Adults and teenagers who like building things want a wooden model of a steam locomotive that they can put together on a kitchen table in a few evenings and then keep on a shelf. We need a kit for a wooden locomotive model: a 2-6-2 engine with an eight-wheeled tender. It is sold by post and in gift shops for ages 14 and over.

The builder has no workshop. The kit must go together by hand, without glue or tools, and arrive flat. Wood from different deliveries varies in thickness, and every kit must still fit together firmly.

The finished train should look like a machine. When it is pushed along a table, every wheel rests on the surface and rolls, and the rods and pistons work in both directions. The tender can stand at an angle to the engine, and lifts off for dusting. Its bunker has a lid that stays open by itself. People will pick the engine up and lean on it. It lives indoors in dry rooms and runs on no track.

| Item | Target or limit |
|---|---|
| Volume | 50,000 kits a year |
| Built size, coupled straight | at most 350 x 75 x 95 mm (length, width, height) |
| Flat pack, without box | at most 260 x 180 x 15 mm |
| Mass of the wood as packed | at most 300 g |
| Visible piston travel | at least 8 mm |
| Push needed to roll the train | at most 1 N |
| Tender swing | at least 45° to each side |
| Hand leaning on the middle of the boiler | 30 N downwards |
| Glue, tools, loose hardware | none |
| Factory cost, boxed | at most €5 |

---

**What the brief comes down to**

Three loads matter. A hand presses 30 N on the boiler. A 1 N push at the rim of a 24 mm driving wheel can put 1 x 12 / 5 = 2.4 N on a 5 mm crank. The builder's own fingers load every joint once. The hardest limits are the 75 mm width, because the rods run side by side outside the wheels, and the €5.

**One sheet, one machine**

1. *Everything is 1.5 mm plywood, cut by laser.* Dowel axles and metal pins would roll better, but nine axles a kit means 450,000 bought dowels a year to stock and count. A router leaves round corners in every slot, and a die's bent steel rule can't follow spokes 1.2 mm wide with 0.3 mm fillets. The laser also engraves panel lines and rivets 0.3 mm deep.

2. *The width limit sets the thickness.* Wheels, rods and cylinders stack outwards, so the train is 37 mm plus 20 sheet thicknesses wide. That is 67 mm at 1.5 mm. A 2 mm sheet gives 77 mm and fails.

3. *Most joints grip on the cut width.* A slot is 0.08 mm shorter than its tab. The laser repeats its path better than the mill repeats a thickness, so a test cut sets the grip for each batch. Halved joints, and the formers' pegs in the bent panels, grip on the thickness, so the drawing takes the batch's measured value. The panels' slots for those pegs, and the roof's for the vent ends, are the measured thickness less 0.08 mm long and the peg's own 1.5 mm wide. At a fixed length of 1.42 mm, a 1.4 mm batch would sit 0.02 mm loose.

**Wheels that turn without round stock**

4. *Each axle is two strips, face to face.* The 3 x 3 mm journal turns in a 4.54 mm hole, with 0.3 mm of play over its corners. Shoulders set the gauge and leave 0.25 mm at each end. The 2.2 x 3 mm tenons key both wheels. If one driving axle took the whole 30 N, its journal would see 15 x 3.25 = 49 N·mm. The unglued strips bend separately, so 2.25 mm³ carries this, at 22 MPa. The worst spot is the tenon's shoulder with the axle part-turned: 15 x 2.25 = 34 N·mm gives about 25 MPa at a corner.

5. *The drivers carry the engine.* Five axles in fixed holes would leave some wheels in the air on a slightly warped frame. The leading and trailing axles therefore run in slots that let them rise a further 0.5 mm.

**Rods that pass dead centre**

6. *The two sides stand 90° apart.* With both sides in step, the coupling rods could fold the wrong way at dead centre. The hub slots of the left and right drivers are cut square to each other, so the tenon sets the right angle. A wheel can still go on half a turn out; the coupling rod then doesn't fit, which shows the mistake.

7. *Five rod planes, 1.7 mm apart.* This leaves 0.2 mm between neighbours. Coupling rod, washer, main rod, valve link and retaining ring follow each other on the middle crank pin, which stands out 8.5 mm. At the valve link, 2.4 N x 6.05 mm on the pin's two unglued strips, each 2 x 1.5 mm, gives about 10 MPa.

8. *The piston rod runs through the whole cylinder.* A short rod would tilt and jam. This one reaches 35.5 mm ahead of its pin and keeps at least 18 mm in its guide over a 10 mm stroke.

9. *The valve rod gets a slide bar.* Its link slopes by up to 30°, and at the rear end of travel only 6.8 mm of the rod is still in the cylinder. A second pin in a slotted bar takes the side thrust.

**A round boiler from flat wood**

10. *A slit skin bent over formers.* A boiler of stacked discs would need 65 of them, 36 mm across. With 24 on a sheet, that is about 2.7 more sheets and up to 100 g, which can take the kit past its mass limit. The skin is one panel of about 97 x 61 mm. Staggered slits let it bend cold to a 16.5 mm radius, eleven thicknesses, and pegs hold it down. The cab roof works the same way at 38.5 mm.

11. *A spine carries the hand.* It runs under the crown and is halved into the formers. Between the two ribs, 19 mm apart, 6.95 mm of its depth remains above the ornamental cogs. With 30 N in mid-span, 142 N·mm on 12.1 mm³ gives 12 MPa. Chimney, dome and dynamo have roots 5.5 mm deep that reach into the spine.

**A tender that swings and lifts off**

12. *A drawbar with a 4 mm eye and a pointed drop-in pin.* A hook would need a second hand to free it. The tender floor's front corners swing on a 25.3 mm radius. The pivot lies 33.5 mm behind the cab floor, so they pass with 8 mm to spare. The swing ends at about 61°, where a ladder meets the drawbar.

13. *The bunker lid turns on two pegs of its own.* Open, it leans on the coal board at 112°, past upright, so it needs no catch.

**Making**

- Six sheets of 230 x 155 mm hold the 296 pieces; this nesting is an estimate and has yet to be drawn. The longest piece is the 146 mm engine frame.
- Engrave first, then cut slits, holes and spokes, and outlines last. Offset the path by half the kerf.
- Lay the face grain along axles, pins and rods.
- Each piece hangs on small nibs with its number beside it.
- Bought in: plywood, box and printed instructions.

**Order of assembly**

1. Join the engine frames with cross members and drawbar. Add axles, spacers and wheels.
2. Press in the front and rear crank pins; add coupling rods and rings.
3. Stack the cylinders on the saddle and set it on the frames. Pin the piston and valve gear together flat on the table, slide them in, then press each middle crank pin through all its eyes.
4. Add decks, boiler bed, cab floor, smokebox and firebox formers, front lamps, cowcatcher and running boards with their lower pipes and braces.
5. Add the chimney former, cogs, ribs and stays, then the front step from below, then the spine with the rear former.
6. Bend on the skin, then add pipes, handrails, headlamp, smokebox front, bell, chimney, dome and dynamo.
7. Build the cab, bend on its roof and add the vent.
8. Build the tender; its lid goes in before the second side. Couple up.

**Check against the brief**

- Built size: met, about 310 x 67 x 82 mm, over buffers, cylinder panels and whistle, of 350 x 75 x 95.
- Flat pack: met if the nesting holds, 230 x 155 x 9 mm of 260 x 180 x 15.
- Wood mass: met by calculation. Six sheets are 321 cm³, at most 225 g at 0.7 g/cm³, of 300 g.
- Piston travel: met, 10 mm on both sides against 8.
- All wheels on the table: met with flat frames. The floating axles have 0.8 mm of vertical travel, but the drivers' and the tender's only 0.3 mm, so a frame warped by more than that between them lifts a wheel. To be tested on built kits; if they warp further, more of the axles need slots.
- Rolling push: to be tested. The built train weighs an estimated 90 g.
- Tender swing: met, about 61° each way against 45°.
- 30 N on the boiler: to be tested. By calculation the spine sees 12 MPa and an axle at most about 25 MPa; the spine's notches over the ribs, which leave 3.45 mm, the ribs and the bed under them are not calculated, and must be before release.
- Picking the engine up: met by estimate. The whole train weighs 0.9 N, and even a sill or ladder holds roughly 8 N.
- No glue, tools or hardware: met as drawn, as all 296 pieces are plywood and slot together. That fingers can seat every joint isn't shown; the force has to be measured.
- A few evenings: not shown, to be timed with first-time builders.
- Wood from every delivery: missed for the boiler skin. In the weakest wood it can split at its lower flaps as it is bent, at an estimated 2.6 MPa against 2.5. Elsewhere a firm fit isn't shown: halved joints come loose where a sheet is over 0.08 mm thinner than its batch's measured value, so their grip must be set from the spread within a batch.
- Volume: one process and one material serve it; laser time is to be confirmed.
- Cost: not costed; wood, laser time, box and packing must first be priced against the €5. One sheet thickness, one process and no bought hardware serve it.

**Weak spots that stay open**

- The skin has little or no margin at the roots of its lower flaps. Shear there is an estimated 2.6 MPa, against a strength of 2.5 to 3. A sample from each batch must be bent over its formers. Before release, the slits from just above the flaps downwards must also lie closer together, so that each strip twists less; their pitch has to be worked out and tried on the weakest wood, and costs laser time and thinner strips. The drawing still has the wider spacing.
- A pull of roughly 8 N, also an estimate, takes off the cowcatcher, a sill, a ladder, the coal board or a coal wing. They can be pushed back on.
- Driver spokes and small trim are thin and need care when they are pressed out of the sheet.
- The leading and trailing wheels feel loose when the engine is lifted. That is the price of keeping the drivers on the table.

design.py (build123d, millimetres) builds the pieces and their assembly, and ends with product, the parts list, where each made piece names the folder of its shop programs. Its other words: bodies: what moves as one, the first standing still; joins: how the copies of a body hold; joints: a tree, each at 0 in the pose drawn; stops: copies that meet at the end of a range; loops: pins that close a linkage; rolls: how it runs on the floor; order: each copy with the way it comes from, and how far; show: about six seconds of the product at work; along: threaded on before the wire is fixed; yearly: how many are made in a year; spec: the ratings, loads, sizes and flows of such a product. Part 1 of 2:

FILE: design.py
"""Plywood steam locomotive with tender: a glueless kit, all of it laser-cut from one sheet thickness.

The engine faces -x, with x = 0 at the middle driving axle; the tender's x = 0 is the front edge of its sides.
A plate is placed by its middle plane, so that a tab and its slot share one named place.
"""
from contextlib import contextmanager
from functools import partial
from math import asin, atan2, cos, degrees, hypot, radians, sin

from build123d import *


# Sheet and fits
T = 1.5  # set to each batch's measured thickness
H = T / 2
SCORE = 0.3  # width and depth of an engraved line
GRIP = 0.08  # a slot is this much shorter than its tab; a test cut in each batch sets the kerf for it
SNUG = 0.02  # a former stands this much into the panel that is bent over it
END_PLAY, SLIDE_PLAY, TURN_PLAY = 0.25, 0.35, 0.3  # at each end of an axle; round a rod in its cylinder; over the corners of a journal
LEAD = 0.25  # chamfer on a tab's tip
PEG, KEY, TAB, WIDE_TAB = 1.5, 2.5, 3, 6
DISC_D = (4.5, 6.5, 7.5)  # stacked into lamps, buffers and the dynamo
LEFT, RIGHT = SIDES = (-1, 1)  # the right side mirrors the left

# Wheels and axles
DRIVER_D, DRIVER_FLANGE_D, DRIVER_PITCH = 22, 24, 29.5
WHEEL_D, WHEEL_FLANGE_D = 13.5, 15
DRIVER_Z, WHEEL_Z = DRIVER_FLANGE_D / 2, WHEEL_FLANGE_D / 2
DRIVERS_X = (-DRIVER_PITCH, 0, DRIVER_PITCH)
CARRIERS = ((-51.5, 60), (59, 30))  # leading and trailing axle: x, angle
FRAME_Y = 11
AXLE_W, AXLE_TENON, SPACER_D = 3, 2.2, 6  # an axle is two strips, face to face, so that its journals are square
BEARING_D = hypot(AXLE_W, 2 * T) + TURN_PLAY
CARRIER_RISE = 0.5  # the leading and trailing axles float, so that the drivers carry the engine
DRIVER_SPACER_D = 12  # backs the crank pin while it is pressed in
AXLE_RECESS = 0.15  # keeps an axle's tip under the wheel face that the coupling rod sweeps
HUB = H + END_PLAY + H  # from a frame to the spacer outside it
FACE_Y = FRAME_Y + HUB + 2 * T

# Motion
CRANK_R, CRANK_ANGLE = 5, {LEFT: 10, RIGHT: 100}  # the right cranks lead by a quarter turn
PIN_W, PIN_TIP, WRIST_W = 2, 1.2, 2.2  # a crank pin is two strips, a wrist pin one
CRANK_BORE, WRIST_BORE = hypot(PIN_W, 2 * T) + TURN_PLAY, hypot(WRIST_W, T) + TURN_PLAY
BIG_END_D, RING_D, EYE_D, ROD_W = 5.6, 5, 4.7, 2.2
LANE = [FACE_Y + (k + 1) * (T + 0.2) for k in range(5)]  # the planes in which the rods run
MAIN_ROD, VALVE_ROD = 21, 22
PISTON_ROD = 35.5  # its tail stays guided through the whole cylinder
VALVE_LINK, VALVE_ELBOW, VALVE_DROP = 24.5, (-3, 4.5), (4, 5.2)
SLIDE_BAR_W, SLIDE_SLOT = 4.1, (-26.3, -12.4)  # behind the valve rod, it takes the link's side thrust

# Chassis
CROSS_X, CROSS_Z, CROSS_TAB = (-DRIVER_PITCH / 2, DRIVER_PITCH / 2, 46), 16, 8
BED_Z, BED_TABS = 28.75, (-12, 8)
DRAWBAR_Z, DRAWBAR_TABS, COUPLING_X = 14.75, (61, 70.5), 107.5
COUPLING_D, COUPLING_BORE, COUPLING_PIN = 7.5, 4, 3.3

# Cylinders
SADDLE_X, SADDLE_Z, SADDLE_LAP = -44.5, 17, 20
CYLINDER_Y, CYLINDER_R = LANE[4] + T + 0.25, 6  # its upper key is the outer wall of the valve rod's guide
CYLINDER_BACK = LANE[1] + H + END_PLAY + 0.6  # clears the front crank pin
CYLINDER_KEY, CYLINDER_KEY_HEAD = 3.4, 4.2
PISTON_Z, VALVE_Z = 12.5, 24.5
PLATES_AHEAD, PLATES_BEHIND = 4, 6
COVER_X, GLAND_X = SADDLE_X - (PLATES_AHEAD + 1) * T, SADDLE_X + (PLATES_BEHIND + 1) * T
PANEL_Z = 19.5

# Pilot
PILOT_X, PILOT_TAB_Z, PILOT_TIP, PILOT_POST_Y = -71.25, 14.25, -89, 9.5
PILOT_BASE_Z, PILOT_BASE_TAB_Y, PILOT_RIB_Y, PILOT_RIB_TAB = 9.5, 7, 5.5, -75.5
STEP_Z, STEP_TAB = 11.5, -66
APRON_Z, APRON_TAB, APRON_NOSE = 17, -68, -73.5
DECK_Z, DECK_TABS, DECK_TONGUE = 24, (-61, -49), 8.5
BEAM_X, BEAM_LAMP_Y = -65.5, 12.5
BRACE_Y, BRACE_FOOT, BRACE_LAP = 23.25, -65.5, -50.25
STAY_Y, STAY_FOOT, STAY_POST = 20.5, -67, -49.5

# Boiler
BOILER_Z, BOILER_R = 42, 16.5  # parallel
BOILER_TOP = BOILER_Z + BOILER_R + T
SMOKEBOX_X, SMOKEBOX_FORMER_X, RIBS_X, FORMER_X, FORMER_LAP = -58.75, -54.5, (-21, -2), 17.5, 24.5
SMOKEBOX_DOOR_D = 15.5
SPINE_LAP, RIB_LAP, LAP_DEPTH, SPINE_TABS = 51, 55, 3.5, (-42.5, -11.5, 10, 23, 36)
ROOT_Z = SPINE_LAP + LAP_DEPTH  # chimney, dome and dynamo reach down to here in the spine, each between the jaws of a former
COG_R, COG_TEETH = 8, 16
BOARD_Z, BOARD_FRONT, BOARD_PEG_Y = 37, -52.25, 19.25
UPPER_PIPE_TABS, UPPER_PIPE_Z = (-35, 3.5, 14.5), 43.5
LOWER_PIPE_Y, LOWER_PIPE_TABS = 22.5, (-30.2, -20.6, 30.5)
HANDRAIL_POSTS = (-17.5, 13.5)
LAMP_Z, LAMP_BOX_X, LAMP_TAB, LAMP_BACK_X, LAMP_LAP = BOILER_TOP + H, -54.5, -51.75, -49, 62
LAMP_SIDE_Y, LAMP_SIDE_Z = 4.5, 62.25
CHIMNEY_X, CHIMNEY_H, CHIMNEY_CROWN = -36, 15, 10.5
BELL_X, BELL_FOOT, BELL_LAP = -11.5, 14, 5
DOME_X, WHISTLE_OFFSET = 16.5, 3.75
DYNAMO_X, DYNAMO_Z = 28, 65.25

# Cab
CAB_Z, CAB_FRONT_X, CAB_BACK_X, CAB_Y, CAB_END = 24.5, 40, 71.25, 26.25, 74
CAB_FLOOR_TABS, CAB_WALL_TAB_Y, CAB_SIDE_TABS = (48, 66), 15, (45, 57)
DOOR_X, DOOR_TAB, EAVES_Z, GRAB_RAIL_TOP = 63.25, 67, 55.6, 48
PLAQUE_AT, SILL_Z = (51.5, 30.5), 36.5
ROOF_Z, ROOF_R, ROOF_RIB_X = 28.25, 38.5, 83
VENT_X, VENT_Y, VENT_PEG_Z, VENT_LID_Z, VENT_TAB_Y = (44.5, 62.5), 8.25, 69.75, 72.5, 4.5
TANK_Y, TANK_STRAPS = 23.5, (50, 59)
HANGERS_X, HANGER_Y, TREADS_Z, TREAD_LAP = (64.5, 72), 22.5, (19.25, 11.75), 23

# Slit panels. Rows count from the crown; "bridges": the x at which the slits of even and of odd rows are broken, unless a row has "own_bridges";
# "slots": (x, length) in a row, with length T for a peg of a plate that stands across the panel, as it grips on its thickness; "cuts": what is taken off the outline, as x and the way round from "cut_row";
# "edge": the stretch of that row which is outline
SLIT, BRIDGE, SLOT_WEB = 0.15, 2, 1.2  # a slit is one pass of the beam
SLIT_EYE = 1.1  # the shop's laser takes no closed cut under 0.7 T, so a closed slit runs through a slot or an eye (row, x)
ROOF_BRIDGES = (50.5, 61.5)
SKIN_BRIDGES = (-17.5, 11.5)  # the skin bends cold, so each strip has 17 mm or more free, and its front edge has no bridges
PLAQUE_ROW, SKIN_PEG_ROW, FLAP_ROW, ROOF_RIB_ROW, ROOF_BACK_ROW, ROOF_FRONT_ROW = 7, 9, 14, 7, 8, 11
SKIN = dict(
    r=BOILER_R, x=(SMOKEBOX_X + H, CAB_FRONT_X - H), half=101, pitch=6.5, rows=14,
    bridges=((SKIN_BRIDGES[0], 38.25), (SADDLE_X, SKIN_BRIDGES[1])),
    own_bridges={k: (SADDLE_X, FORMER_X) for k in range(SKIN_PEG_ROW, FLAP_ROW, 2)},  # the flaps' bridges lie on the firebox former
    eyes=[(k, SKIN_BRIDGES[1 - k % 2]) for k in range(1, 10) if k != PLAQUE_ROW],
    slots={0: [(LAMP_TAB, PEG), (CHIMNEY_X, WIDE_TAB), (BELL_X - BELL_FOOT, TAB), (BELL_X + BELL_FOOT, TAB), (DOME_X, WIDE_TAB), (DYNAMO_X, TAB),
               *[(x, TAB) for x in SPINE_TABS]],
           PLAQUE_ROW: [(SMOKEBOX_FORMER_X, T), (SADDLE_X, T), *[(x, PEG) for x in HANDRAIL_POSTS]],
           SKIN_PEG_ROW: [(SADDLE_X, T), (FORMER_X, T)], FLAP_ROW: [(DYNAMO_X, T)]},
    cut_row=10, edge=(-60, 2), cuts=[[(-60, 0), (2, 0), (2, 0.8), (12, 3.5, 6), (14.5, 16), (-60, 16)]], rivets=[])  # the open flank
ROOF = dict(
    r=ROOF_R, x=(38, 87.5), half=45.5, pitch=3.25, rows=13,
    bridges=((ROOF_BRIDGES[0], CAB_BACK_X), (CAB_FRONT_X, ROOF_BRIDGES[1], ROOF_RIB_X)), own_bridges={},
    eyes=[*[(k, ROOF_BRIDGES[1 - k % 2]) for k in range(1, 14)], *[(k, CAB_BACK_X) for k in range(1, 8, 2)]],
    slots={0: [(x, T) for x in (CAB_FRONT_X, *VENT_X, CAB_BACK_X, ROOF_RIB_X)],
           ROOF_RIB_ROW: [(ROOF_RIB_X, T)], ROOF_BACK_ROW: [(CAB_BACK_X, T)], ROOF_FRONT_ROW: [(CAB_FRONT_X, T)]},
    cut_row=9, edge=(CAB_BACK_X + H, 90), cuts=[[(90, 0), (CAB_BACK_X + H, 0), (CAB_BACK_X + H, 13), (90, 13)], [(37.6, 7), (38.5, 10.6, 2.5), (42, 11.6), (37.6, 13)]],
    rivets=[(13.5, 42.5 + 2.5 * k) for k in range(12)])

# Tender
SWIVEL, SWIVEL_MOST = -45, 61  # at the most, a front ladder meets the drawbar
TENDER_L, TENDER_Y, TENDER_PIN_X = 98, 24.25, -4.5
TENDER_AXLES = ((10.25, 40), (32.75, 35), (65.25, 20), (87.75, 45))  # x, angle
TENDER_FRAME_Y, TENDER_FRAME_TABS = 16.5, (15, 49, 83)
TENDER_CROSS_X, TENDER_CROSS_Z, TENDER_CROSS_PEGS = (21.5, 45.5, 52.5, 76.5), 9.5, (-3.75, 3.75)
TENDER_ENDS_X, TENDER_END_TAB_Y = (H, TENDER_L - H), 8  # the end walls are plain
SOLE_Z, FLOOR_Z, FLOOR_TABS, SIDE_TAB = 17, 18.5, (7, 14, 45.5, 52.5, 84, 91), 2
FRONT_TABS_Z, BACK_TABS_Z = (28, 41.5), (24.5, 41.5)
SHELF_Z, SHELF_TAB, BUNKER_X, BUNKER_TAB_Z = 46, 3.5, 8, 50.5
BULKHEAD_X = 50.5
TOP_Z, TOP_SEAM, CROWN_TABS = 55, 44.25, (48, 58.5)
LID_PIVOT, LID_BORE = 42.25, hypot(PEG, T) + TURN_PLAY  # the bunker top is a lid
SLOPE_AT, SLOPE_ANGLE, SLOPE_TABS = (64.5, 51), -45, (-2.5, 2.5)
TANK_TOP_Z, TANK_TOP_TABS, HATCH_X, HATCH_KEY = 48, (75, 94), 81.5, 4
COAL_BOARD_X, COAL_BOARD_TOP, WING_Y, WING_TAB = 46.5, 61.5, 21.25, 51.5
TAIL_LAMP_Y, TAIL_LAMP_Z, TAIL_LAMP_TAB = 14, 55, 92.5
LADDERS_X, LADDER_Y, BUFFER_X, BUFFER_Y = (-4.5, 101), 22.25, 105.25, 19.5
RIVET_PITCH, LINING_Z = 2.7, 32


# Sketch features

def block(u0, u1, v0, v1, r=0, mode=Mode.ADD):
    outline((u0, v0, r), (u1, v0, r), (u1, v1, r), (u0, v1, r), mode=mode)


def window(u0, u1, v0, v1, r=0):
    block(u0, u1, v0, v1, r, Mode.SUBTRACT)


def outline(*corners, mode=Mode.ADD):
    """A polygon; a third number rounds that corner."""
    face = Face(Wire.make_polygon([c[:2] for c in corners]))
    for u, v, r in (c for c in corners if len(c) == 3 and c[2]):
        face = face.fillet_2d(r, [face.vertices().sort_by_distance((u, v, 0))[0]])
    add(face, mode=mode)


def rounds(d, *places, mode=Mode.ADD):
    with Locations(*places):
        Circle(d / 2, mode=mode)


def holes(d, *places):
    rounds(d, *places, mode=Mode.SUBTRACT)


def bar(a, b, width, mode=Mode.ADD):
    SlotCenterPoint((Vector(a) + Vector(b)) / 2, b, width, mode=mode)


def tabs(way, width, *places, layers=1):
    """Chamfered tabs that point this way through the plates whose first middle plane lies at the places."""
    tip, w = layers * T - H, width / 2
    with Locations(*places):
        Polygon((-H - LEAD, -w), (tip - LEAD, -w), (tip, LEAD - w), (tip, w - LEAD), (tip - LEAD, w), (-H - LEAD, w), align=None, rotation=way)


def slots(angle, length, *places, strips=1):
    with Locations(*places):
        Rectangle(length - GRIP, strips * T, rotation=angle, mode=Mode.SUBTRACT)


def root(width, foot=BOILER_TOP):
    """A long tab under a fitting, through the boiler skin and into the spine."""
    tabs(270, width, (0, foot - H), layers=(BOILER_TOP - ROOT_Z) / T)


def lap(a, b):
    """One notch of a cross-halving joint, from a to b."""
    a, b = Vector(a), Vector(b)
    with Locations((a + b) / 2):
        Rectangle((b - a).length, T - GRIP, rotation=0 if a.Y == b.Y else 90, mode=Mode.SUBTRACT)


def pegs(panel, centre_z, *rows, layers=1):
    """Radial pegs of a former, for these rows of a slit panel."""
    for row in rows:
        way = 90 - row * panel["pitch"]
        tabs(way, PEG, polar(panel["r"] + H, way, (0, centre_z)), layers=layers)


def polar(r, angle, centre=(0, 0)):
    return centre[0] + r * cos(radians(angle)), centre[1] + r * sin(radians(angle))


def engrave(piece, lines, rivets=(), hand=LEFT):
    """Scores lines and rivet heads into the outer face, and keeps them on the piece for the laser."""
    with BuildSketch(Plane.XY.offset(T - SCORE if hand == LEFT else 0)) as grooves:
        for line in lines.edges():
            if line.is_closed:
                add(Face(Wire(line).offset_2d(SCORE / 2), [Wire(line).offset_2d(-SCORE / 2)]))
            else:
                SlotArc(line, SCORE)
        if rivets:
            rounds(2 * SCORE, *rivets)
    extrude(grooves.sketch, SCORE, dir=(0, 0, 1), mode=Mode.SUBTRACT)
    piece.part.engraving = lines.edges(), rivets, hand == RIGHT


def circle_lines(*radii, at=(0, 0)):
    for r in radii:
        CenterArc(at, r, 0, 360)


def strap_lines(places, half, z0, z1):
    for x in places:
        for s in SIDES:
            Line((x + s * half, z0), (x + s * half, z1))


# Running gear

def make_frame():
    floor, deck_under = CAB_Z - H, DECK_Z - H
    with BuildPart() as piece:
        with BuildSketch():
            outline((PILOT_X + H, STEP_Z + H), (-60.5, STEP_Z + H), (-56, 4, 3), (-47, 4, 3), (-43, 8), (48, 8), (55, 4, 3), (63, 4, 3),
                    (67, 12), (CAB_END, 12, 2), (CAB_END, floor), (37.5, floor), (36, BED_Z - H), (-19, BED_Z - H, 3), (-25, deck_under),
                    (BEAM_X + H, deck_under), (BEAM_X + H, APRON_Z - H), (PILOT_X + H, APRON_Z - H))
            tabs(180, KEY, (PILOT_X, PILOT_TAB_Z))
            tabs(270, TAB, (STEP_TAB, STEP_Z))
            tabs(90, PEG, (APRON_TAB, APRON_Z))
            tabs(90, TAB, *[(x, DECK_Z) for x in DECK_TABS])
            tabs(90, WIDE_TAB, *[(x, BED_Z) for x in BED_TABS], *[(x, CAB_Z) for x in CAB_FLOOR_TABS])
            holes(BEARING_D, *[(x, DRIVER_Z) for x in DRIVERS_X])
            for x, _ in CARRIERS:
                bar((x, WHEEL_Z), (x, WHEEL_Z + CARRIER_RISE), BEARING_D, Mode.SUBTRACT)
            for x in CROSS_X[:2]:
                for s in SIDES:
                    outline((x + s * 2, 15.2), (x + s * 2, 17.6), (x + s * 4.4, 17.6), mode=Mode.SUBTRACT)
            slots(90, CROSS_TAB, *[(x, CROSS_Z) for x in CROSS_X])
            slots(0, TAB, *[(x, DRAWBAR_Z) for x in DRAWBAR_TABS])
            lap((SADDLE_X, SADDLE_LAP), (SADDLE_X, BED_Z))
            lap((FORMER_X, FORMER_LAP), (FORMER_X, BED_Z))
            with Locations(*[(x, 20.3) for x in DRIVERS_X], (CARRIERS[1][0], 18.5)), GridLocations(0, 2.2, 1, 2):
                SlotOverall(21, 1.1, mode=Mode.SUBTRACT)  # leaf springs
        extrude(amount=T)
    return piece.part


def build_cross_member(frame_y, height, tab, tabs_z):
    with BuildPart() as piece:
        with BuildSketch():
            Rectangle(2 * frame_y - T, height)
            tabs(0, tab, *[(frame_y, z) for z in tabs_z])
            mirror(about=Plane.YZ)
        extrude(amount=T)
    return piece.part


def make_drawbar():
    with BuildPart() as piece:
        with BuildSketch():
            outline((58, 0), (COUPLING_X, 0), (COUPLING_X, COUPLING_D / 2), (CAB_END, FRAME_Y - H), (58, FRAME_Y - H))
            tabs(90, TAB, *[(x, FRAME_Y) for x in DRAWBAR_TABS])
            mirror(about=Plane.XZ)
            rounds(COUPLING_D, (COUPLING_X, 0))
            holes(COUPLING_BORE, (COUPLING_X, 0))
        extrude(amount=T)
    return piece.part


def build_axle(frame_y, recess=0):
    with BuildPart() as piece:
        with BuildSketch():
            Rectangle(AXLE_W, 2 * (frame_y + HUB) - T)
            tabs(90, AXLE_TENON, (0, frame_y + HUB), layers=3 - recess / T)
            mirror(about=Plane.XZ)
        extrude(amount=T)
    return piece.part


def build_disc(d, slot=PEG, strips=1):
    with BuildPart() as piece:
        with BuildSketch():
            Circle(d / 2)
            slots(0, slot, (0, 0), strips=strips)
        extrude(amount=T)
    return piece.part


def spokes(d, rim_r, hub_r, count, width, first):
    Circle(d / 2)
    Circle(rim_r, mode=Mode.SUBTRACT)
    Circle(hub_r)
    with PolarLocations(rim_r / 2, count, first):
        Rectangle(rim_r, width)
    fillet([v for v in vertices() if Vector(v).length < rim_r + 0.1 and abs(v.Y) > 0.01], width / 4)


def build_driver(hand, d):
    """The hub slots of the two hands stand square to each other, which quarters the cranks."""
    with BuildPart() as piece:
        with BuildSketch():
            spokes(d, 8.75, 3.2, 10, 1.2, 18)
            outline((0, 0), polar(10, -18), polar(10, 18))  # crank boss
            slots(CRANK_ANGLE[hand] - CRANK_ANGLE[LEFT], AXLE_TENON, (0, 0), strips=2)
            slots(90, PIN_W, (CRANK_R, 0), strips=2)
        extrude(amount=T)
    return piece.part


def build_wheel(d):
    with BuildPart() as piece:
        with BuildSketch():
            spokes(d, 5.1, 2.5, 6, 1.4, 0)
            slots(0, AXLE_TENON, (0, 0), strips=2)
        extrude(amount=T)
    return piece.part


def build_crank_pin(ring_lane):
    """It is pressed in from outside, through both discs of the driver and down to the spacer; its shoulder keeps the ring off the rods."""
    with BuildPart() as piece:
        with BuildSketch():
            tabs(270, PIN_W, (0, FACE_Y), layers=2)
            block(-PIN_W / 2, PIN_W / 2, FACE_Y + H, LANE[ring_lane] - H)
            tabs(90, PIN_TIP, (0, LANE[ring_lane]))
        extrude(amount=T)
    return piece.part


def make_wrist_pin():
    pitch = LANE[1] - LANE[0]
    with BuildPart() as piece:
        with BuildSketch():
            Rectangle(WRIST_W, 2 * pitch - T)
            tabs(90, PEG, (0, pitch))
            mirror(about=Plane.XZ)
        extrude(amount=T)
    return piece.part


def make_washer():
    with BuildPart() as piece:
        with BuildSketch():
            Circle(BIG_END_D / 2)
            holes(CRANK_BORE, (0, 0))
        extrude(amount=T)
    return piece.part


def make_coupling_rod():
    eyes = [(x, 0) for x in DRIVERS_X]
    with BuildPart() as piece:
        with BuildSketch():
            Rectangle(2 * DRIVER_PITCH, ROD_W)
            rounds(BIG_END_D, *eyes)
            holes(CRANK_BORE, *eyes)
        extrude(amount=T)
        with BuildLine() as flutes:
            for x in DRIVERS_X[:2]:
                Line((x + EYE_D, 0), (x + DRIVER_PITCH - EYE_D, 0))
        engrave(piece, flutes)
    return piece.part


def make_main_rod():
    with BuildPart() as piece:
        with BuildSketch():
            bar((0, 0), (-MAIN_ROD, 0), 2.6)
            rounds(BIG_END_D, (0, 0))
            rounds(EYE_D, (-MAIN_ROD, 0))
            holes(CRANK_BORE, (0, 0))
            slots(0, PEG, (-MAIN_ROD, 0))
        extrude(amount=T)
        with BuildLine() as flute:
            Line((-3.5, 0), (3 - MAIN_ROD, 0))
        engrave(piece, flute)
    return piece.part


def make_piston_rod():
    with BuildPart() as piece:
        with BuildSketch():
            block(-PISTON_ROD, 0, -ROD_W / 2, ROD_W / 2, 0.5)
            rounds(EYE_D, (0, 0))
            holes(WRIST_BORE, (0, 0))
        extrude(amount=T)
        with BuildLine() as flute:
            Line((-3, 0), (2 - PISTON_ROD, 0))
        engrave(piece, flute)
    return piece.part


def make_valve_rod():
    """The link's pin sits in its lower eye; the pin of its upper eye runs in the slide bar."""
    u, v = VALVE_DROP
    with BuildPart() as piece:
        with BuildSketch():
            block(-VALVE_ROD, u, v - ROD_W / 2, v + ROD_W / 2, 0.9)
            bar((0, 0), VALVE_DROP, 1.8)
            rounds(EYE_D, VALVE_DROP)
            rounds(4, (0, 0))
            slots(0, PEG, (0, 0), VALVE_DROP)
        extrude(amount=T)
    return piece.part

def make_slide_bar():
    x0, x1 = SLIDE_SLOT
    with BuildPart() as piece:
        with BuildSketch():
            block(GLAND_X + H, x1 + 1.2, -SLIDE_BAR_W / 2, SLIDE_BAR_W / 2, 0.2)
            tabs(180, CYLINDER_KEY, (GLAND_X, 0), layers=4)
            window(x0, x1, -(T + SLIDE_PLAY) / 2, (T + SLIDE_PLAY) / 2, 0.3)
        extrude(amount=T)
    return piece.part

def make_valve_link():
    small_end = -VALVE_LINK, 0
    with BuildPart() as piece:
        with BuildSketch():
            bar((0, 0), VALVE_ELBOW, 2.4)
            bar(small_end, VALVE_ELBOW, 1.8)
            rounds(3, VALVE_ELBOW)
            rounds(BIG_END_D, (0, 0))
            rounds(EYE_D, small_end)
            holes(CRANK_BORE, (0, 0))
            holes(WRIST_BORE, small_end)
        extrude(amount=T)
    return piece.part


# Cylinders

def cylinder_section(waist=CYLINDER_R):
    rounds(2 * CYLINDER_R, (CYLINDER_Y, PISTON_Z), (CYLINDER_Y, VALVE_Z))
    block(CYLINDER_Y - waist, CYLINDER_Y + waist, PISTON_Z, VALVE_Z)
    window(0, CYLINDER_BACK, 0, BOARD_Z)


def piston_bore():
    with Locations((LANE[3], PISTON_Z)):
        Rectangle(T + SLIDE_PLAY, ROD_W + SLIDE_PLAY, mode=Mode.SUBTRACT)


def cylinder_bores():
    """The valve rod runs between the slide bar's tang and the upper key."""
    slots(90, CYLINDER_KEY, (CYLINDER_Y, PISTON_Z), (CYLINDER_Y, VALVE_Z), (LANE[3], VALVE_Z))
    window(LANE[3], CYLINDER_Y, VALVE_Z - (ROD_W + SLIDE_PLAY) / 2, VALVE_Z + (ROD_W + SLIDE_PLAY) / 2)
    piston_bore()


def build_cylinder_plate(waist):
    with BuildPart() as piece:
        with BuildSketch():
            cylinder_section(waist)
            cylinder_bores()
        extrude(amount=T)
    return piece.part


def build_cylinder_cover(hand):
    lower, upper = (CYLINDER_Y, PISTON_Z), (CYLINDER_Y, VALVE_Z)
    with BuildPart() as piece:
        with BuildSketch():
            rounds(11, lower)
            rounds(8.5, upper)
            block(CYLINDER_Y - 2.6, CYLINDER_Y + 2.6, PISTON_Z, VALVE_Z)
            slots(90, CYLINDER_KEY_HEAD, lower, upper)
            piston_bore()
        extrude(amount=T)
        with BuildLine() as rims:
            CenterArc(lower, 4.2, -150, 300)
            circle_lines(2.9, at=upper)
        engrave(piece, rims, hand=hand)
    return piece.part


def make_cylinder_key():
    """Its head lies in the cover; the plates are stacked on it with the cover down on the table."""
    with BuildPart() as piece:
        with BuildSketch():
            block(COVER_X - H, COVER_X + H, -CYLINDER_KEY_HEAD / 2, CYLINDER_KEY_HEAD / 2, LEAD)
            tabs(0, CYLINDER_KEY, (COVER_X + T, 0), layers=PLATES_AHEAD + PLATES_BEHIND + 2)
        extrude(amount=T)
    return piece.part


def make_cylinder_panel():
    with BuildPart() as piece:
        with BuildSketch():
            Rectangle(12.5, 12)
            slots(90, KEY, (0, 0))
        extrude(amount=T)
        with BuildLine() as lid:
            Polyline((0, 4.8), (3, 4.8), (4.3, 3.5), (4.3, 0))
            Polyline((0.6, 2), (0.6, 3.9), (2.5, 3.9), (3.3, 3.1), (3.3, 0))
            mirror(about=Plane.YZ)
            mirror(about=Plane.XZ)
            circle_lines(2)
        engrave(piece, lid)
    return piece.part


def make_saddle():
    """The middle plate of both cylinders, and the second former of the boiler."""
    with BuildPart() as piece:
        with BuildSketch():
            cylinder_section()
            outline((0, SADDLE_Z), (CYLINDER_Y, SADDLE_Z), (CYLINDER_Y, VALVE_Z), (21, 30), (21, BOARD_Z - H), (0, BOARD_Z - H))
            cylinder_bores()
            tabs(0, KEY, (CYLINDER_Y + CYLINDER_R + H, PANEL_Z))
            tabs(90, PEG, (BOARD_PEG_Y, BOARD_Z))
            lap((FRAME_Y, SADDLE_Z), (FRAME_Y, SADDLE_LAP))
            mirror(about=Plane.YZ)
            boiler_round()
            pegs(SKIN, BOILER_Z, -SKIN_PEG_ROW, SKIN_PEG_ROW)
            pegs(SKIN, BOILER_Z, -PLAQUE_ROW, PLAQUE_ROW, layers=2)
        extrude(amount=T)
    return piece.part


# Pilot

def make_pilot_plate():
    with BuildPart() as piece:
        with BuildSketch():
            outline((0, 7.5), (13, 7.5), (15.5, 11), (15.5, APRON_Z - H, 1), (0, APRON_Z - H))
            block(PILOT_POST_Y - H, PILOT_POST_Y + H, APRON_Z - H, 20)
            bar((0, 20), (10.5, 20), 1.3)
            bar((PILOT_RIB_Y, 18.8), (PILOT_RIB_Y, 21.8), 1)
            slots(90, KEY, (FRAME_Y, PILOT_TAB_Z))
            slots(0, WIDE_TAB, (PILOT_BASE_TAB_Y, PILOT_BASE_Z))
            mirror(about=Plane.YZ)
        extrude(amount=T)
    return piece.part


def make_pilot_base():
    with BuildPart() as piece:
        with BuildSketch():
            outline((PILOT_TIP, 0, 0.8), (PILOT_X - H, -14), (PILOT_X - H, 14))
            tabs(0, WIDE_TAB, *[(PILOT_X, s * PILOT_BASE_TAB_Y) for s in SIDES])
            slots(0, KEY, *[(PILOT_RIB_TAB, k * PILOT_RIB_Y) for k in (-1, 0, 1)])
        extrude(amount=T)
    return piece.part


def build_pilot_rib(toe):
    with BuildPart() as piece:
        with BuildSketch():
            outline((toe, PILOT_BASE_Z + H), (PILOT_X - H, PILOT_BASE_Z + H), (PILOT_X - H, APRON_Z - H), (APRON_NOSE, APRON_Z - H))
            tabs(270, KEY, (PILOT_RIB_TAB, PILOT_BASE_Z))
        extrude(amount=T)
    return piece.part


def make_front_step():
    with BuildPart() as piece:
        with BuildSketch():
            outline((PILOT_X + H, 0), (-62.5, 0), (-62.5, 25.5, 1), (-75, 25.5, 3), (-73, 16), (PILOT_X + H, 16))
            slots(0, TAB, (STEP_TAB, FRAME_Y))
            slots(0, PEG, (BRACE_FOOT, BRACE_Y), (STAY_FOOT, STAY_Y))
            mirror(about=Plane.XZ)
        extrude(amount=T)
    return piece.part


def make_apron():
    with BuildPart() as piece:
        with BuildSketch():
            outline((APRON_NOSE, 0), (BEAM_X + H, 0), (BEAM_X + H, FRAME_Y + H), (-62.5, FRAME_Y + H), (-62.5, 16.5, 1), (APRON_NOSE, 16.5, 2.5))
            window(APRON_NOSE, PILOT_X + H, PILOT_POST_Y - H, PILOT_POST_Y + H)
            slots(0, PEG, (APRON_TAB, FRAME_Y))
            mirror(about=Plane.XZ)
        extrude(amount=T)
    return piece.part


def make_front_deck():
    with BuildPart() as piece:
        with BuildSketch():
            block(BEAM_X + H, SADDLE_X - H, 0, 14.5)
            block(-67, BEAM_X + H, 0, DECK_TONGUE)
            tabs(180, PEG, (BEAM_X, BEAM_LAMP_Y), layers=4)
            slots(0, TAB, *[(x, FRAME_Y) for x in DECK_TABS])
            mirror(about=Plane.XZ)
            slots(90, WIDE_TAB, (SMOKEBOX_FORMER_X, 0))
        extrude(amount=T)
    return piece.part


def make_lamp_beam():
    with BuildPart() as piece:
        with BuildSketch():
            block(0, 14.5, APRON_Z + H, DECK_Z - H)
            rounds(DISC_D[1], (BEAM_LAMP_Y, DECK_Z))
            slots(0, PEG, (BEAM_LAMP_Y, DECK_Z))
            mirror(about=Plane.YZ)
        extrude(amount=T)
    return piece.part


def make_brace():
    with BuildPart() as piece:
        with BuildSketch():
            outline((-67.5, STEP_Z + H), (-64, STEP_Z + H), (-56, 30, 2), (-52.5, 31), (-49, BOARD_Z - H), (-48.5, BOARD_Z + H), (-48.5, 40), (-53, 40, 1))
            tabs(270, PEG, (BRACE_FOOT, STEP_Z))
            lap((BRACE_LAP, BOARD_Z), (SADDLE_X, BOARD_Z))
        extrude(amount=T)
    return piece.part


def make_stay():
    with BuildPart() as piece:
        with BuildSketch():
            outline((-68.5, STEP_Z + H), (-65.8, STEP_Z + H), (-48.4, 46.2), (-38, 46.2), (-38, 48.4), (-49.8, 48.4, 1))
            block(-39, -36, 45.9, 48.7, 0.4)
            block(STAY_POST - 1.1, STAY_POST + 1.1, BOARD_Z + H, 46.2)
            tabs(270, PEG, (STAY_FOOT, STEP_Z), (STAY_POST, BOARD_Z))
        extrude(amount=T)
    return piece.part


# Boiler

def boiler_round(lap_z=SPINE_LAP):
    rounds(2 * (BOILER_R + SNUG), (0, BOILER_Z))
    lap((0, lap_z), (0, BOILER_TOP))


def make_boiler_bed():
    with BuildPart() as piece:
        with BuildSketch():
            block(SADDLE_X + H, FORMER_X - H, -13, 13)
            slots(0, WIDE_TAB, *[(x, s * FRAME_Y) for x in BED_TABS for s in SIDES])
            slots(0, WIDE_TAB, *[(x, 0) for x in RIBS_X])
            slots(90, TAB, (CHIMNEY_X, 0))
        extrude(amount=T)
    return piece.part


def make_smokebox_former():
    with BuildPart() as piece:
        with BuildSketch():
            block(-5, 5, DECK_Z + H, BOILER_Z)
            tabs(270, WIDE_TAB, (0, DECK_Z))
            boiler_round()
            pegs(SKIN, BOILER_Z, -PLAQUE_ROW, PLAQUE_ROW, layers=2)
        extrude(amount=T)
    return piece.part


def make_firebox_former():
    with BuildPart() as piece:
        with BuildSketch():
            outline((0, 21), (13.2, 21), (13.2, 27), (21, 33), (21, BOARD_Z - H), (0, BOARD_Z - H))
            tabs(90, PEG, (BOARD_PEG_Y, BOARD_Z))
            lap((FRAME_Y, 21), (FRAME_Y, FORMER_LAP))
            mirror(about=Plane.YZ)
            boiler_round()
            pegs(SKIN, BOILER_Z, -SKIN_PEG_ROW, SKIN_PEG_ROW)
        extrude(amount=T)
    return piece.part


def make_rear_former():
    with BuildPart() as piece:
        with BuildSketch():
            block(-FRAME_Y - T, FRAME_Y + T, BED_Z - H, BOILER_Z)  # stands on the frames
            boiler_round()
            pegs(SKIN, BOILER_Z, -FLAP_ROW, FLAP_ROW)
        extrude(amount=T)
    return piece.part


def make_chimney_former():
    with BuildPart() as piece:
        with BuildSketch():
            boiler_round()
            outline((-2.5, BED_Z + H), (2.5, BED_Z + H), (2.5, 45), (11, 52), (11, BOILER_TOP), (-11, BOILER_TOP), (-11, 52), (-2.5, 45), mode=Mode.INTERSECT)
            tabs(270, TAB, (0, BED_Z))
        extrude(amount=T)
    return piece.part


def make_boiler_rib():
    """An arch on the running boards; its post straddles a cog, stands on the bed and props the spine."""
    with BuildPart() as piece:
        with BuildSketch():
            block(-20.5, 20.5, BOARD_Z + H, 40)
            boiler_round(RIB_LAP)
            holes(25, (0, BOILER_Z))
            window(-BOILER_R, BOILER_R, 0, BOARD_Z + H)
            tabs(270, PEG, *[(s * BOARD_PEG_Y, BOARD_Z) for s in SIDES])
            block(-3, 3, BED_Z + H, RIB_LAP)
            lap((0, BED_Z), (0, BOILER_Z))
        extrude(amount=T)
    return piece.part


def make_boiler_cog():
    """An ornament, which does not turn."""
    with BuildPart() as piece:
        with BuildSketch():
            rounds(2 * COG_R, (0, BOILER_Z))
            with Locations((0, BOILER_Z)), PolarLocations(COG_R, COG_TEETH):
                Rectangle(2.4, 1.4)
            block(-4.3, 4.3, BED_Z + H, BOILER_Z)
            tabs(270, WIDE_TAB, (0, BED_Z))
            lap((0, BOILER_Z), (0, BOILER_TOP))
        extrude(amount=T)
        with BuildLine() as rim:
            CenterArc((0, BOILER_Z), COG_R - 1.5, 105, 330)
        engrave(piece, rim)
    return piece.part


def make_spine():
    top, under, nose = BOILER_Z + BOILER_R - 0.05, SPINE_LAP - LAP_DEPTH, SMOKEBOX_FORMER_X - H
    with BuildPart() as piece:
        with BuildSketch():
            outline((SMOKEBOX_X + H, 39), (nose, 39), (nose, under), (CAB_FRONT_X - H, under), (CAB_FRONT_X - H, top), (SMOKEBOX_X + H, top))
            window(RIBS_X[0] - 9, RIBS_X[1] + 9, BOILER_Z, RIB_LAP - LAP_DEPTH, 4)  # clears the cogs
            tabs(180, KEY, (SMOKEBOX_X, BOILER_Z), layers=4)
            tabs(90, TAB, *[(x, BOILER_TOP - H) for x in SPINE_TABS])
            for x in (SMOKEBOX_FORMER_X, SADDLE_X, CHIMNEY_X, FORMER_X, DYNAMO_X):
                lap((x, under), (x, SPINE_LAP))
            for x in RIBS_X:
                lap((x, under), (x, RIB_LAP))
            for x, width in ((CHIMNEY_X, WIDE_TAB), (DOME_X, WIDE_TAB), (DYNAMO_X, TAB)):
                window(x - (width - GRIP) / 2, x + (width - GRIP) / 2, ROOT_Z, BOILER_TOP)
        extrude(amount=T)
    return piece.part


def make_running_board():
    with BuildPart() as piece:
        with BuildSketch():
            block(BOARD_FRONT, CAB_FRONT_X - H, 17, 25.5)
            slots(90, PEG, *[(x, BOARD_PEG_Y) for x in (SADDLE_X, *RIBS_X, FORMER_X)])
            slots(0, PEG, (STAY_POST, STAY_Y), *[(x, BOARD_PEG_Y) for x in UPPER_PIPE_TABS], *[(x, LOWER_PIPE_Y) for x in LOWER_PIPE_TABS])
            lap((BOARD_FRONT, BRACE_Y), (BRACE_LAP, BRACE_Y))
        extrude(amount=T)
    return piece.part


def slits(panel):
    """Row, start and end of each slit. A bridge widens round a slot that lies in it."""
    (x0, x1), found = panel["x"], []
    for k in range(1, panel["rows"] + 1):
        bridges = panel["own_bridges"].get(k, panel["bridges"][k % 2])
        solid = [(x - BRIDGE / 2, x + BRIDGE / 2) for x in bridges] + [panel["edge"]] * (k == panel["cut_row"]) + [
            (x - length / 2 - SLOT_WEB, x + length / 2 + SLOT_WEB) for x, length in panel["slots"].get(k, []) if any(abs(x - b) <= BRIDGE for b in bridges)]
        start = x0
        for a, b in sorted(solid) + [(x1, x1)]:
            if a - start > BRIDGE:
                found.append((k, start, a))
            start = max(start, b)
    return found


def build_slit_panel(panel):
    """Boiler skin or cab roof, as bent, about the x axis."""
    r, (x0, x1), pitch = panel["r"], panel["x"], panel["pitch"]
    row = lambda k: Rot(k * pitch, 0, 0)
    with BuildPart() as piece:
        with BuildSketch(Plane.XZ):
            block(x0, x1, r, r + T)
        revolve(axis=Axis.X, revolution_arc=panel["half"])
        with BuildSketch(Plane(row(panel["cut_row"]) * Pos(0, 0, r / 2) * Rot(180, 0, 0))):
            for cut in panel["cuts"]:
                outline(*cut)
        extrude(amount=-r, mode=Mode.SUBTRACT)
        cuts = [row(k) * Pos((a + b) / 2, 0, r) * Box(b - a, SLIT, 4 * T, mode=Mode.PRIVATE) for k, a, b in slits(panel)]
        cuts += [row(k) * Pos(x, 0, r) * Cylinder(SLIT_EYE / 2, 4 * T, mode=Mode.PRIVATE) for k, x in panel["eyes"]]
        cuts += [row(k) * Pos(x, 0, r + T) * Cylinder(SCORE, 2 * SCORE, mode=Mode.PRIVATE) for k, x in panel["rivets"]]
        add(cuts, mode=Mode.SUBTRACT)
        for k, in_row in panel["slots"].items():
            for x, length in in_row:
                with Locations(row(k) * Pos(x, 0, r)):
                    Box(length - GRIP, PEG if length == T else T, 4 * T, mode=Mode.SUBTRACT)
        mirror(about=Plane.XZ)
    return piece.part


def make_smokebox_front():
    with BuildPart() as piece:
        with BuildSketch():
            Circle(BOILER_R)
            block(-3.75, 3.75, 0, LAMP_Z - BOILER_Z + 3.75, 3)
            slots(90, KEY, (0, 0))
            slots(90, PEG, (0, LAMP_Z - BOILER_Z))
            for angle in (25, 58, 122, 155):
                slots(angle, 2, polar(BOILER_R - 0.8, angle))
        extrude(amount=T)
        with BuildLine() as seam:
            circle_lines(14)
        engrave(piece, seam, [polar(15.3, a) for a in (*range(-190, 11, 20), 42, 70, 110, 138)])
    return piece.part


def make_smokebox_ring():
    with BuildPart() as piece:
        with BuildSketch():
            Circle(12.5)
            slots(90, KEY, (0, 0))
        extrude(amount=T)
        with BuildLine() as seams:
            circle_lines(9, 11.5)
        engrave(piece, seams)
    return piece.part


def make_smokebox_door():
    with BuildPart() as piece:
        with BuildSketch():
            Circle(SMOKEBOX_DOOR_D / 2)
            slots(90, KEY, (0, 0))
            holes(1.4, *[polar(6.1, a) for a in (-10, 10, 152, 208)])  # latch and hinges
        extrude(amount=T)
        with BuildLine() as boss:
            circle_lines(2.2)
        engrave(piece, boss, [polar(6, s * a) for a in range(30, 131, 20) for s in SIDES])
    return piece.part


def make_lamp_blade():
    back = SMOKEBOX_X + H
    with BuildPart() as piece:
        with BuildSketch():
            outline((back, BOILER_TOP), (-47, BOILER_TOP), (-47, 63), (-45.5, 63.5), (-45.5, 66.5, 2), (-59.5, 66.5), (-60.5, 66), (-69, 66), (-68, 64.6), (back, 64.6))
            tabs(180, PEG, (SMOKEBOX_X, LAMP_Z), layers=4)
            tabs(270, PEG, (LAMP_TAB, BOILER_TOP - H))
            for x in (LAMP_BOX_X, LAMP_BACK_X):
                lap((x, BOILER_TOP), (x, LAMP_LAP))
            for k in range(5):
                bar((1.4 * k - 55.5, 64.3), (1.4 * k - 56.7, 67), 0.5, Mode.SUBTRACT)  # cooling slits
        extrude(amount=T)
    return piece.part


def make_lamp_box():
    with BuildPart() as piece:
        with BuildSketch():
            block(0, LAMP_SIDE_Y - H, BOILER_TOP, 64)
            tabs(0, PEG, (LAMP_SIDE_Y, LAMP_SIDE_Z))
            mirror(about=Plane.YZ)
            lap((0, LAMP_LAP), (0, 64))
        extrude(amount=T)
    return piece.part


def make_lamp_back():
    with BuildPart() as piece:
        with BuildSketch():
            outline((-4.5, BOILER_TOP), (4.5, BOILER_TOP), (4.5, 65, 3), (-4.5, 65, 3))
            lap((0, LAMP_LAP), (0, 65))
        extrude(amount=T)
    return piece.part


def make_lamp_side():
    with BuildPart() as piece:
        with BuildSketch():
            RectangleRounded(6, 4.5, 0.4)
            slots(90, PEG, (0, 0))
        extrude(amount=T)
    return piece.part


def make_lamp_lens():
    with BuildPart() as piece:
        with BuildSketch():
            Circle(DISC_D[2] / 2)
            with PolarLocations(0, 6):
                Polygon((1.8, -0.2), (4, -1.1), (4, 1.1), (1.8, 0.2), align=None, mode=Mode.SUBTRACT)
            slots(0, PEG, (0, 0))
        extrude(amount=T)
    return piece.part


def build_chimney_plate(lengthwise):
    with BuildPart() as piece:
        with BuildSketch():
            outline((0, 0), (5.5, 0), (4.2, 2, 3), (4.4, 10, 20), (5.8, CHIMNEY_H), (0, CHIMNEY_H))
            tabs(90, PEG, ((CHIMNEY_CROWN - PEG) / 2, CHIMNEY_H + H), layers=2)
            mirror(about=Plane.YZ)
            if lengthwise:
                root(WIDE_TAB, 0)
            else:
                block(-5.5, 5.5, -T, 0)
                holes(2 * (BOILER_R + T), (0, BOILER_Z - BOILER_TOP))  # its feet follow the skin
            lap((0, CHIMNEY_H / 2), (0, CHIMNEY_H if lengthwise else -T))
        extrude(amount=T)
        with BuildLine() as flutes:
            for s in SIDES:
                ThreePointArc((s * 3, 2), (s * 3.1, 9), (s * 4.2, CHIMNEY_H - 1))
        engrave(piece, flutes)
    return piece.part


def build_chimney_ring(d):
    with BuildPart() as piece:
        with BuildSketch():
            Circle(d / 2)
            holes(8, (0, 0))
            slots(0, CHIMNEY_CROWN, (0, 0))
            slots(90, CHIMNEY_CROWN, (0, 0))
        extrude(amount=T)
    return piece.part


def bell_half(top):
    outline((0, 2.3), (4, 2.3), (2.4, 4.3, 3), (1.9, 8, 1), (1, 8.3), (1, top), (0, top))


def make_bell_frame():
    with BuildPart() as piece:
        with BuildSketch():
            outline((0, 9.6), (3.5, 9.6), (8.7, 0), (19, 0), (19, 1.6), (10.3, 1.6, 2), (4.6, 11.3), (2, 11.3), (1.3, 12), (0, 12))
            bell_half(10)
            tabs(270, TAB, (BELL_FOOT, -H))
            mirror(about=Plane.YZ)
            lap((0, 0), (0, BELL_LAP))
        extrude(amount=T)
    return piece.part


def make_bell():
    with BuildPart() as piece:
        with BuildSketch():
            bell_half(9)
            mirror(about=Plane.YZ)
            window(-2, 2, 7.8, 10)
            lap((0, BELL_LAP), (0, 10))
        extrude(amount=T)
    return piece.part


def make_dome_key():
    with BuildPart() as piece:
        with BuildSketch():
            root(WIDE_TAB)
            block(-WIDE_TAB / 2, WIDE_TAB / 2, BOILER_TOP, BOILER_TOP + 2 * T)
            tabs(90, TAB, (0, BOILER_TOP + 2 * T + H), layers=3.5)
        extrude(amount=T)
    return piece.part


def build_dome_disc(d):
    with BuildPart() as piece:
        with BuildSketch():
            Circle(d / 2)
            slots(0, TAB, (0, 0))
            slots(0, KEY, (WHISTLE_OFFSET, 0))
        extrude(amount=T)
    return piece.part


def make_whistle():
    with BuildPart() as piece:
        with BuildSketch():
            outline((-1.7, 0), (3.5, 0), (2.8, 5.5), (3.2, 6.5), (2.4, 11.5, 6), (0.2, 15.2, 0.5), (-1.2, 11, 6), (-0.4, 6), (0.7, 5.5), (0.6, 2, 2))
            tabs(270, KEY, (0, -H), layers=3)
            bar((1.2, 7.5), (0.5, 11.5), 1.1, Mode.SUBTRACT)
        extrude(amount=T)
    return piece.part


def make_dynamo_foot():
    with BuildPart() as piece:
        with BuildSketch():
            outline((-2.5, BOILER_TOP), (2.5, BOILER_TOP), (1.5, DYNAMO_Z), (-1.5, DYNAMO_Z))
            rounds(DISC_D[0], (0, DYNAMO_Z))
            root(TAB)
            slots(0, KEY, (0, DYNAMO_Z))
        extrude(amount=T)
    return piece.part


def make_dynamo_key():
    """Its collar lies in the foot, between the discs."""
    with BuildPart() as piece:
        with BuildSketch():
            RectangleRounded(KEY, T, LEAD / 2)
            tabs(90, PEG, (0, T), layers=2)
            mirror(about=Plane.XZ)
        extrude(amount=T)
    return piece.part

def make_boiler_plaque():
    with BuildPart() as piece:
        with BuildSketch():
            RectangleRounded(16, 3.8, 1)
            Circle(3.5)
            slots(90, PEG, *[(s * (SADDLE_X - SMOKEBOX_FORMER_X) / 2, 0) for s in SIDES])
        extrude(amount=T)
        with BuildLine() as rim:
            for start in (45, 225):
                CenterArc((0, 0), 2.3, start, 90)
        engrave(piece, rim)
    return piece.part

def make_handrail():
    skin = BOILER_R + T
    with BuildPart() as piece:
        with BuildSketch():
            outline((-37.5, skin), (-36, skin), (-35, skin + 0.8), (38, skin + 0.8), (38, skin + 2.2), (-35.8, skin + 2.2, 1))
            for x in HANDRAIL_POSTS:
                block(x - 1.5, x + 1.5, skin, skin + 2.6)
                tabs(270, PEG, (x, skin - H))
        extrude(amount=T)
    return piece.part


def build_upper_pipe(hand):
    foot, *straps = UPPER_PIPE_TABS
    board, z, end = BOARD_Z + H, UPPER_PIPE_Z, CAB_FRONT_X - H
    with BuildPart() as piece:
        with BuildSketch():
            outline((foot - 1.1, board), (foot + 1.1, board), (foot + 1.1, z - 1.1, 1), (end, z - 1.1), (end, z + 1.1), (foot - 1.1, z + 1.1, 3))
            block(foot - 2.3, foot + 2.3, board, board + 1.3, 0.5)
            block(end - 2.5, end, z - 1.6, z + 1.6, 0.4)
            bar((-1, z), (20.5, z), 5.2)
            for x in straps:
                block(x - 1.4, x + 1.4, board, z + 3.5, 0.4)
            tabs(270, PEG, *[(x, BOARD_Z) for x in UPPER_PIPE_TABS])
        extrude(amount=T)
        with BuildLine() as seams:
            strap_lines(straps, 1.3, z - 2.3, z + 2.3)
            Line((end - 2.4, z - 0.9), (end - 2.4, z + 0.9))
            Line((foot - 0.9, board + 1.3), (foot + 0.9, board + 1.3))
        engrave(piece, seams, hand=hand)
    return piece.part


def build_lower_pipe(hand):
    board, (x0, x1), (z0, z1) = BOARD_Z - H, (-7.8, 22.4), (27.5, 35.7)
    with BuildPart() as piece:
        with BuildSketch():
            outline((-37, 32.2), (-19.3, 32.2, 1), (-14, 28.8, 2), (x0, 28.8), (x0, 31), (-13.4, 31, 1), (-18.6, 34.4, 2), (-37, 34.4))
            rounds(4.8, (-36.8, 33.3))
            block(-37.6, -36, 30.2, 33)
            block(x0, x1, z0, z1, 1)
            block(x1 - 1, 34.6, z0, 33.5)
            for x in LOWER_PIPE_TABS:
                block(x - 1.2, x + 1.2, 31.2, board)
                tabs(90, PEG, (x, BOARD_Z))
            holes(1.8, ((x0 + x1) / 2, (z0 + z1) / 2))
        extrude(amount=T)
        with BuildLine() as louvres:
            Polyline((x0 + 0.8, z0 + 0.8), (x1 - 0.8, z0 + 0.8), (x1 - 0.8, z1 - 0.8), (x0 + 0.8, z1 - 0.8), close=True)
            for k in range(16):
                PolarLine((x0 + 1.5 + 1.6 * k, z0 + 1.4), 6.2, 60)
            Line((x1 + 0.5, 29.3), (34, 29.3))
            strap_lines(LOWER_PIPE_TABS[:2], 0.5, 31.7, 35)
            circle_lines(1.2, at=(-36.8, 33.3))
        engrave(piece, louvres, hand=hand)
    return piece.part


# Cab

def make_cab_floor():
    with BuildPart() as piece:
        with BuildSketch():
            outline((37.5, 0), (CAB_END, 0), (CAB_END, 28.5, 1), (37.5, 28.5, 1))
            slots(0, WIDE_TAB, *[(x, FRAME_Y) for x in CAB_FLOOR_TABS])
            slots(90, WIDE_TAB, (CAB_FRONT_X, CAB_WALL_TAB_Y), (CAB_BACK_X, CAB_WALL_TAB_Y))
            slots(0, TAB, *[(x, CAB_Y) for x in (*CAB_SIDE_TABS, DOOR_TAB)])
            slots(0, PEG, *[(x, TANK_Y) for x in TANK_STRAPS])
            slots(90, TAB, *[(x, HANGER_Y) for x in HANGERS_X])
            mirror(about=Plane.XZ)
        extrude(amount=T)
    return piece.part


def cab_wall_half():
    block(0, CAB_Y - H, CAB_Z + H, VENT_LID_Z, mode=Mode.INTERSECT)
    tabs(270, WIDE_TAB, (CAB_WALL_TAB_Y, CAB_Z))


def make_cab_front():
    with BuildPart() as piece:
        with BuildSketch():
            rounds(2 * (ROOF_R + SNUG), (0, ROOF_Z))
            window(8, 23.3, 45, 58, 2.5)
            rounds(41, (0, BOILER_Z))
            cab_wall_half()
            mirror(about=Plane.YZ)
            pegs(ROOF, ROOF_Z, -ROOF_FRONT_ROW, 0, ROOF_FRONT_ROW)
        extrude(amount=T)
    return piece.part


def make_cab_back():
    wall = CAB_Y + H
    with BuildPart() as piece:
        with BuildSketch():
            rounds(2 * (ROOF_R + SNUG), (0, ROOF_Z))
            cab_wall_half()
            block(0, wall, CAB_Z + H, GRAB_RAIL_TOP)
            window(2, 22, 47.5, 58, 2)
            block(wall - 3, wall + 4.5, 26, GRAB_RAIL_TOP, 2)  # grab rail
            window(wall, wall + 3, 27.5, 46.5, 0.6)
            for z in (33.5, 38):
                bar((wall - 0.5, z + 1.5), (wall + 3.5, z - 2), 1)
            mirror(about=Plane.YZ)
            pegs(ROOF, ROOF_Z, -ROOF_BACK_ROW, 0, ROOF_BACK_ROW)
        extrude(amount=T)
    return piece.part


def build_cab_side(hand):
    """Side and door in one; it lies on the edges of both cab walls, which take a hand's grip."""
    with BuildPart() as piece:
        with BuildSketch():
            block(CAB_FRONT_X - H, CAB_BACK_X - H, CAB_Z + H, EAVES_Z)
            block(DOOR_X, CAB_BACK_X + H, GRAB_RAIL_TOP, EAVES_Z)
            tabs(270, TAB, *[(x, CAB_Z) for x in (*CAB_SIDE_TABS, DOOR_TAB)])
            outline((42.5, 38.5), (55.7, 38.5), (55.7, 54.2, 2.5), (42.5, 54.2, 2.5), mode=Mode.SUBTRACT)
            window(57.2, 61.2, 38.5, 44.7, 0.6)
            window(57.2, 61.2, 46.3, 54.2, 0.6)
            outline((64.5, 37.5), (68, 37.5), (68, 54.2, 1.5), (64.5, 54.2, 1.5), mode=Mode.SUBTRACT)
            window(64.5, 68, 30, 34.6)
            slots(0, TAB, *[(x, SILL_Z) for x in CAB_SIDE_TABS])
        extrude(amount=T)
        with BuildLine() as seams:
            Line((DOOR_X, CAB_Z + T), (DOOR_X, EAVES_Z - H))
            FilletPolyline(*[Vector(PLAQUE_AT) + corner for corner in ((-10, -4), (10, -4), (10, 4), (-10, 4))], radius=1.8, close=True)  # name panel
        engrave(piece, seams, hand=hand)
    return piece.part


def make_sill():
    with BuildPart() as piece:
        with BuildSketch():
            block(42, 61, CAB_Y + H, CAB_Y + H + 2, 0.6)
            tabs(270, TAB, *[(x, CAB_Y) for x in CAB_SIDE_TABS])
        extrude(amount=T)
    return piece.part


def make_roof_rib():
    with BuildPart() as piece:
        with BuildSketch():
            rounds(2 * (ROOF_R + SNUG), (0, ROOF_Z))
            holes(2 * (ROOF_R - 2.5), (0, ROOF_Z))
            block(-17, 17, BOILER_Z, VENT_LID_Z, mode=Mode.INTERSECT)
            pegs(ROOF, ROOF_Z, -ROOF_RIB_ROW, 0, ROOF_RIB_ROW)
        extrude(amount=T)
    return piece.part


def make_vent_end():
    with BuildPart() as piece:
        with BuildSketch():
            block(0, VENT_Y - H, BOILER_TOP, VENT_LID_Z - H)
            tabs(0, PEG, (VENT_Y, VENT_PEG_Z))
            tabs(90, KEY, (VENT_TAB_Y, VENT_LID_Z))
            mirror(about=Plane.YZ)
            holes(2 * (ROOF_R + T - SNUG), (0, ROOF_Z))
            tabs(270, PEG, (0, ROOF_Z + ROOF_R + H))
        extrude(amount=T)
    return piece.part


def make_vent_side():
    half, top = (VENT_X[1] - VENT_X[0]) / 2, VENT_LID_Z - H - VENT_PEG_Z
    with BuildPart() as piece:
        with BuildSketch():
            RectangleRounded(2 * half + 4, 2 * top, 1)
            slots(90, PEG, (-half, 0), (half, 0))
            with Locations((-4.3, top), (4.3, top)), GridLocations(1.3, 0, 5, 1):
                Rectangle(0.55, 6, mode=Mode.SUBTRACT)  # open under the lid
        extrude(amount=T)
    return piece.part


def make_vent_lid():
    with BuildPart() as piece:
        with BuildSketch():
            block(38, 68, -11, 11, 1)
            slots(90, KEY, *[(x, s * VENT_TAB_Y) for x in VENT_X for s in SIDES])
        extrude(amount=T)
    return piece.part


def build_air_tank(hand):
    with BuildPart() as piece:
        with BuildSketch():
            block(47, 62.2, 14.5, 19.7, 1.5)
            for x in TANK_STRAPS:
                block(x - 1.2, x + 1.2, 14, CAB_Z - H)
                tabs(90, PEG, (x, CAB_Z))
        extrude(amount=T)
        with BuildLine() as straps:
            strap_lines(TANK_STRAPS, 1.1, 14.8, 19.4)
        engrave(piece, straps, hand=hand)
    return piece.part
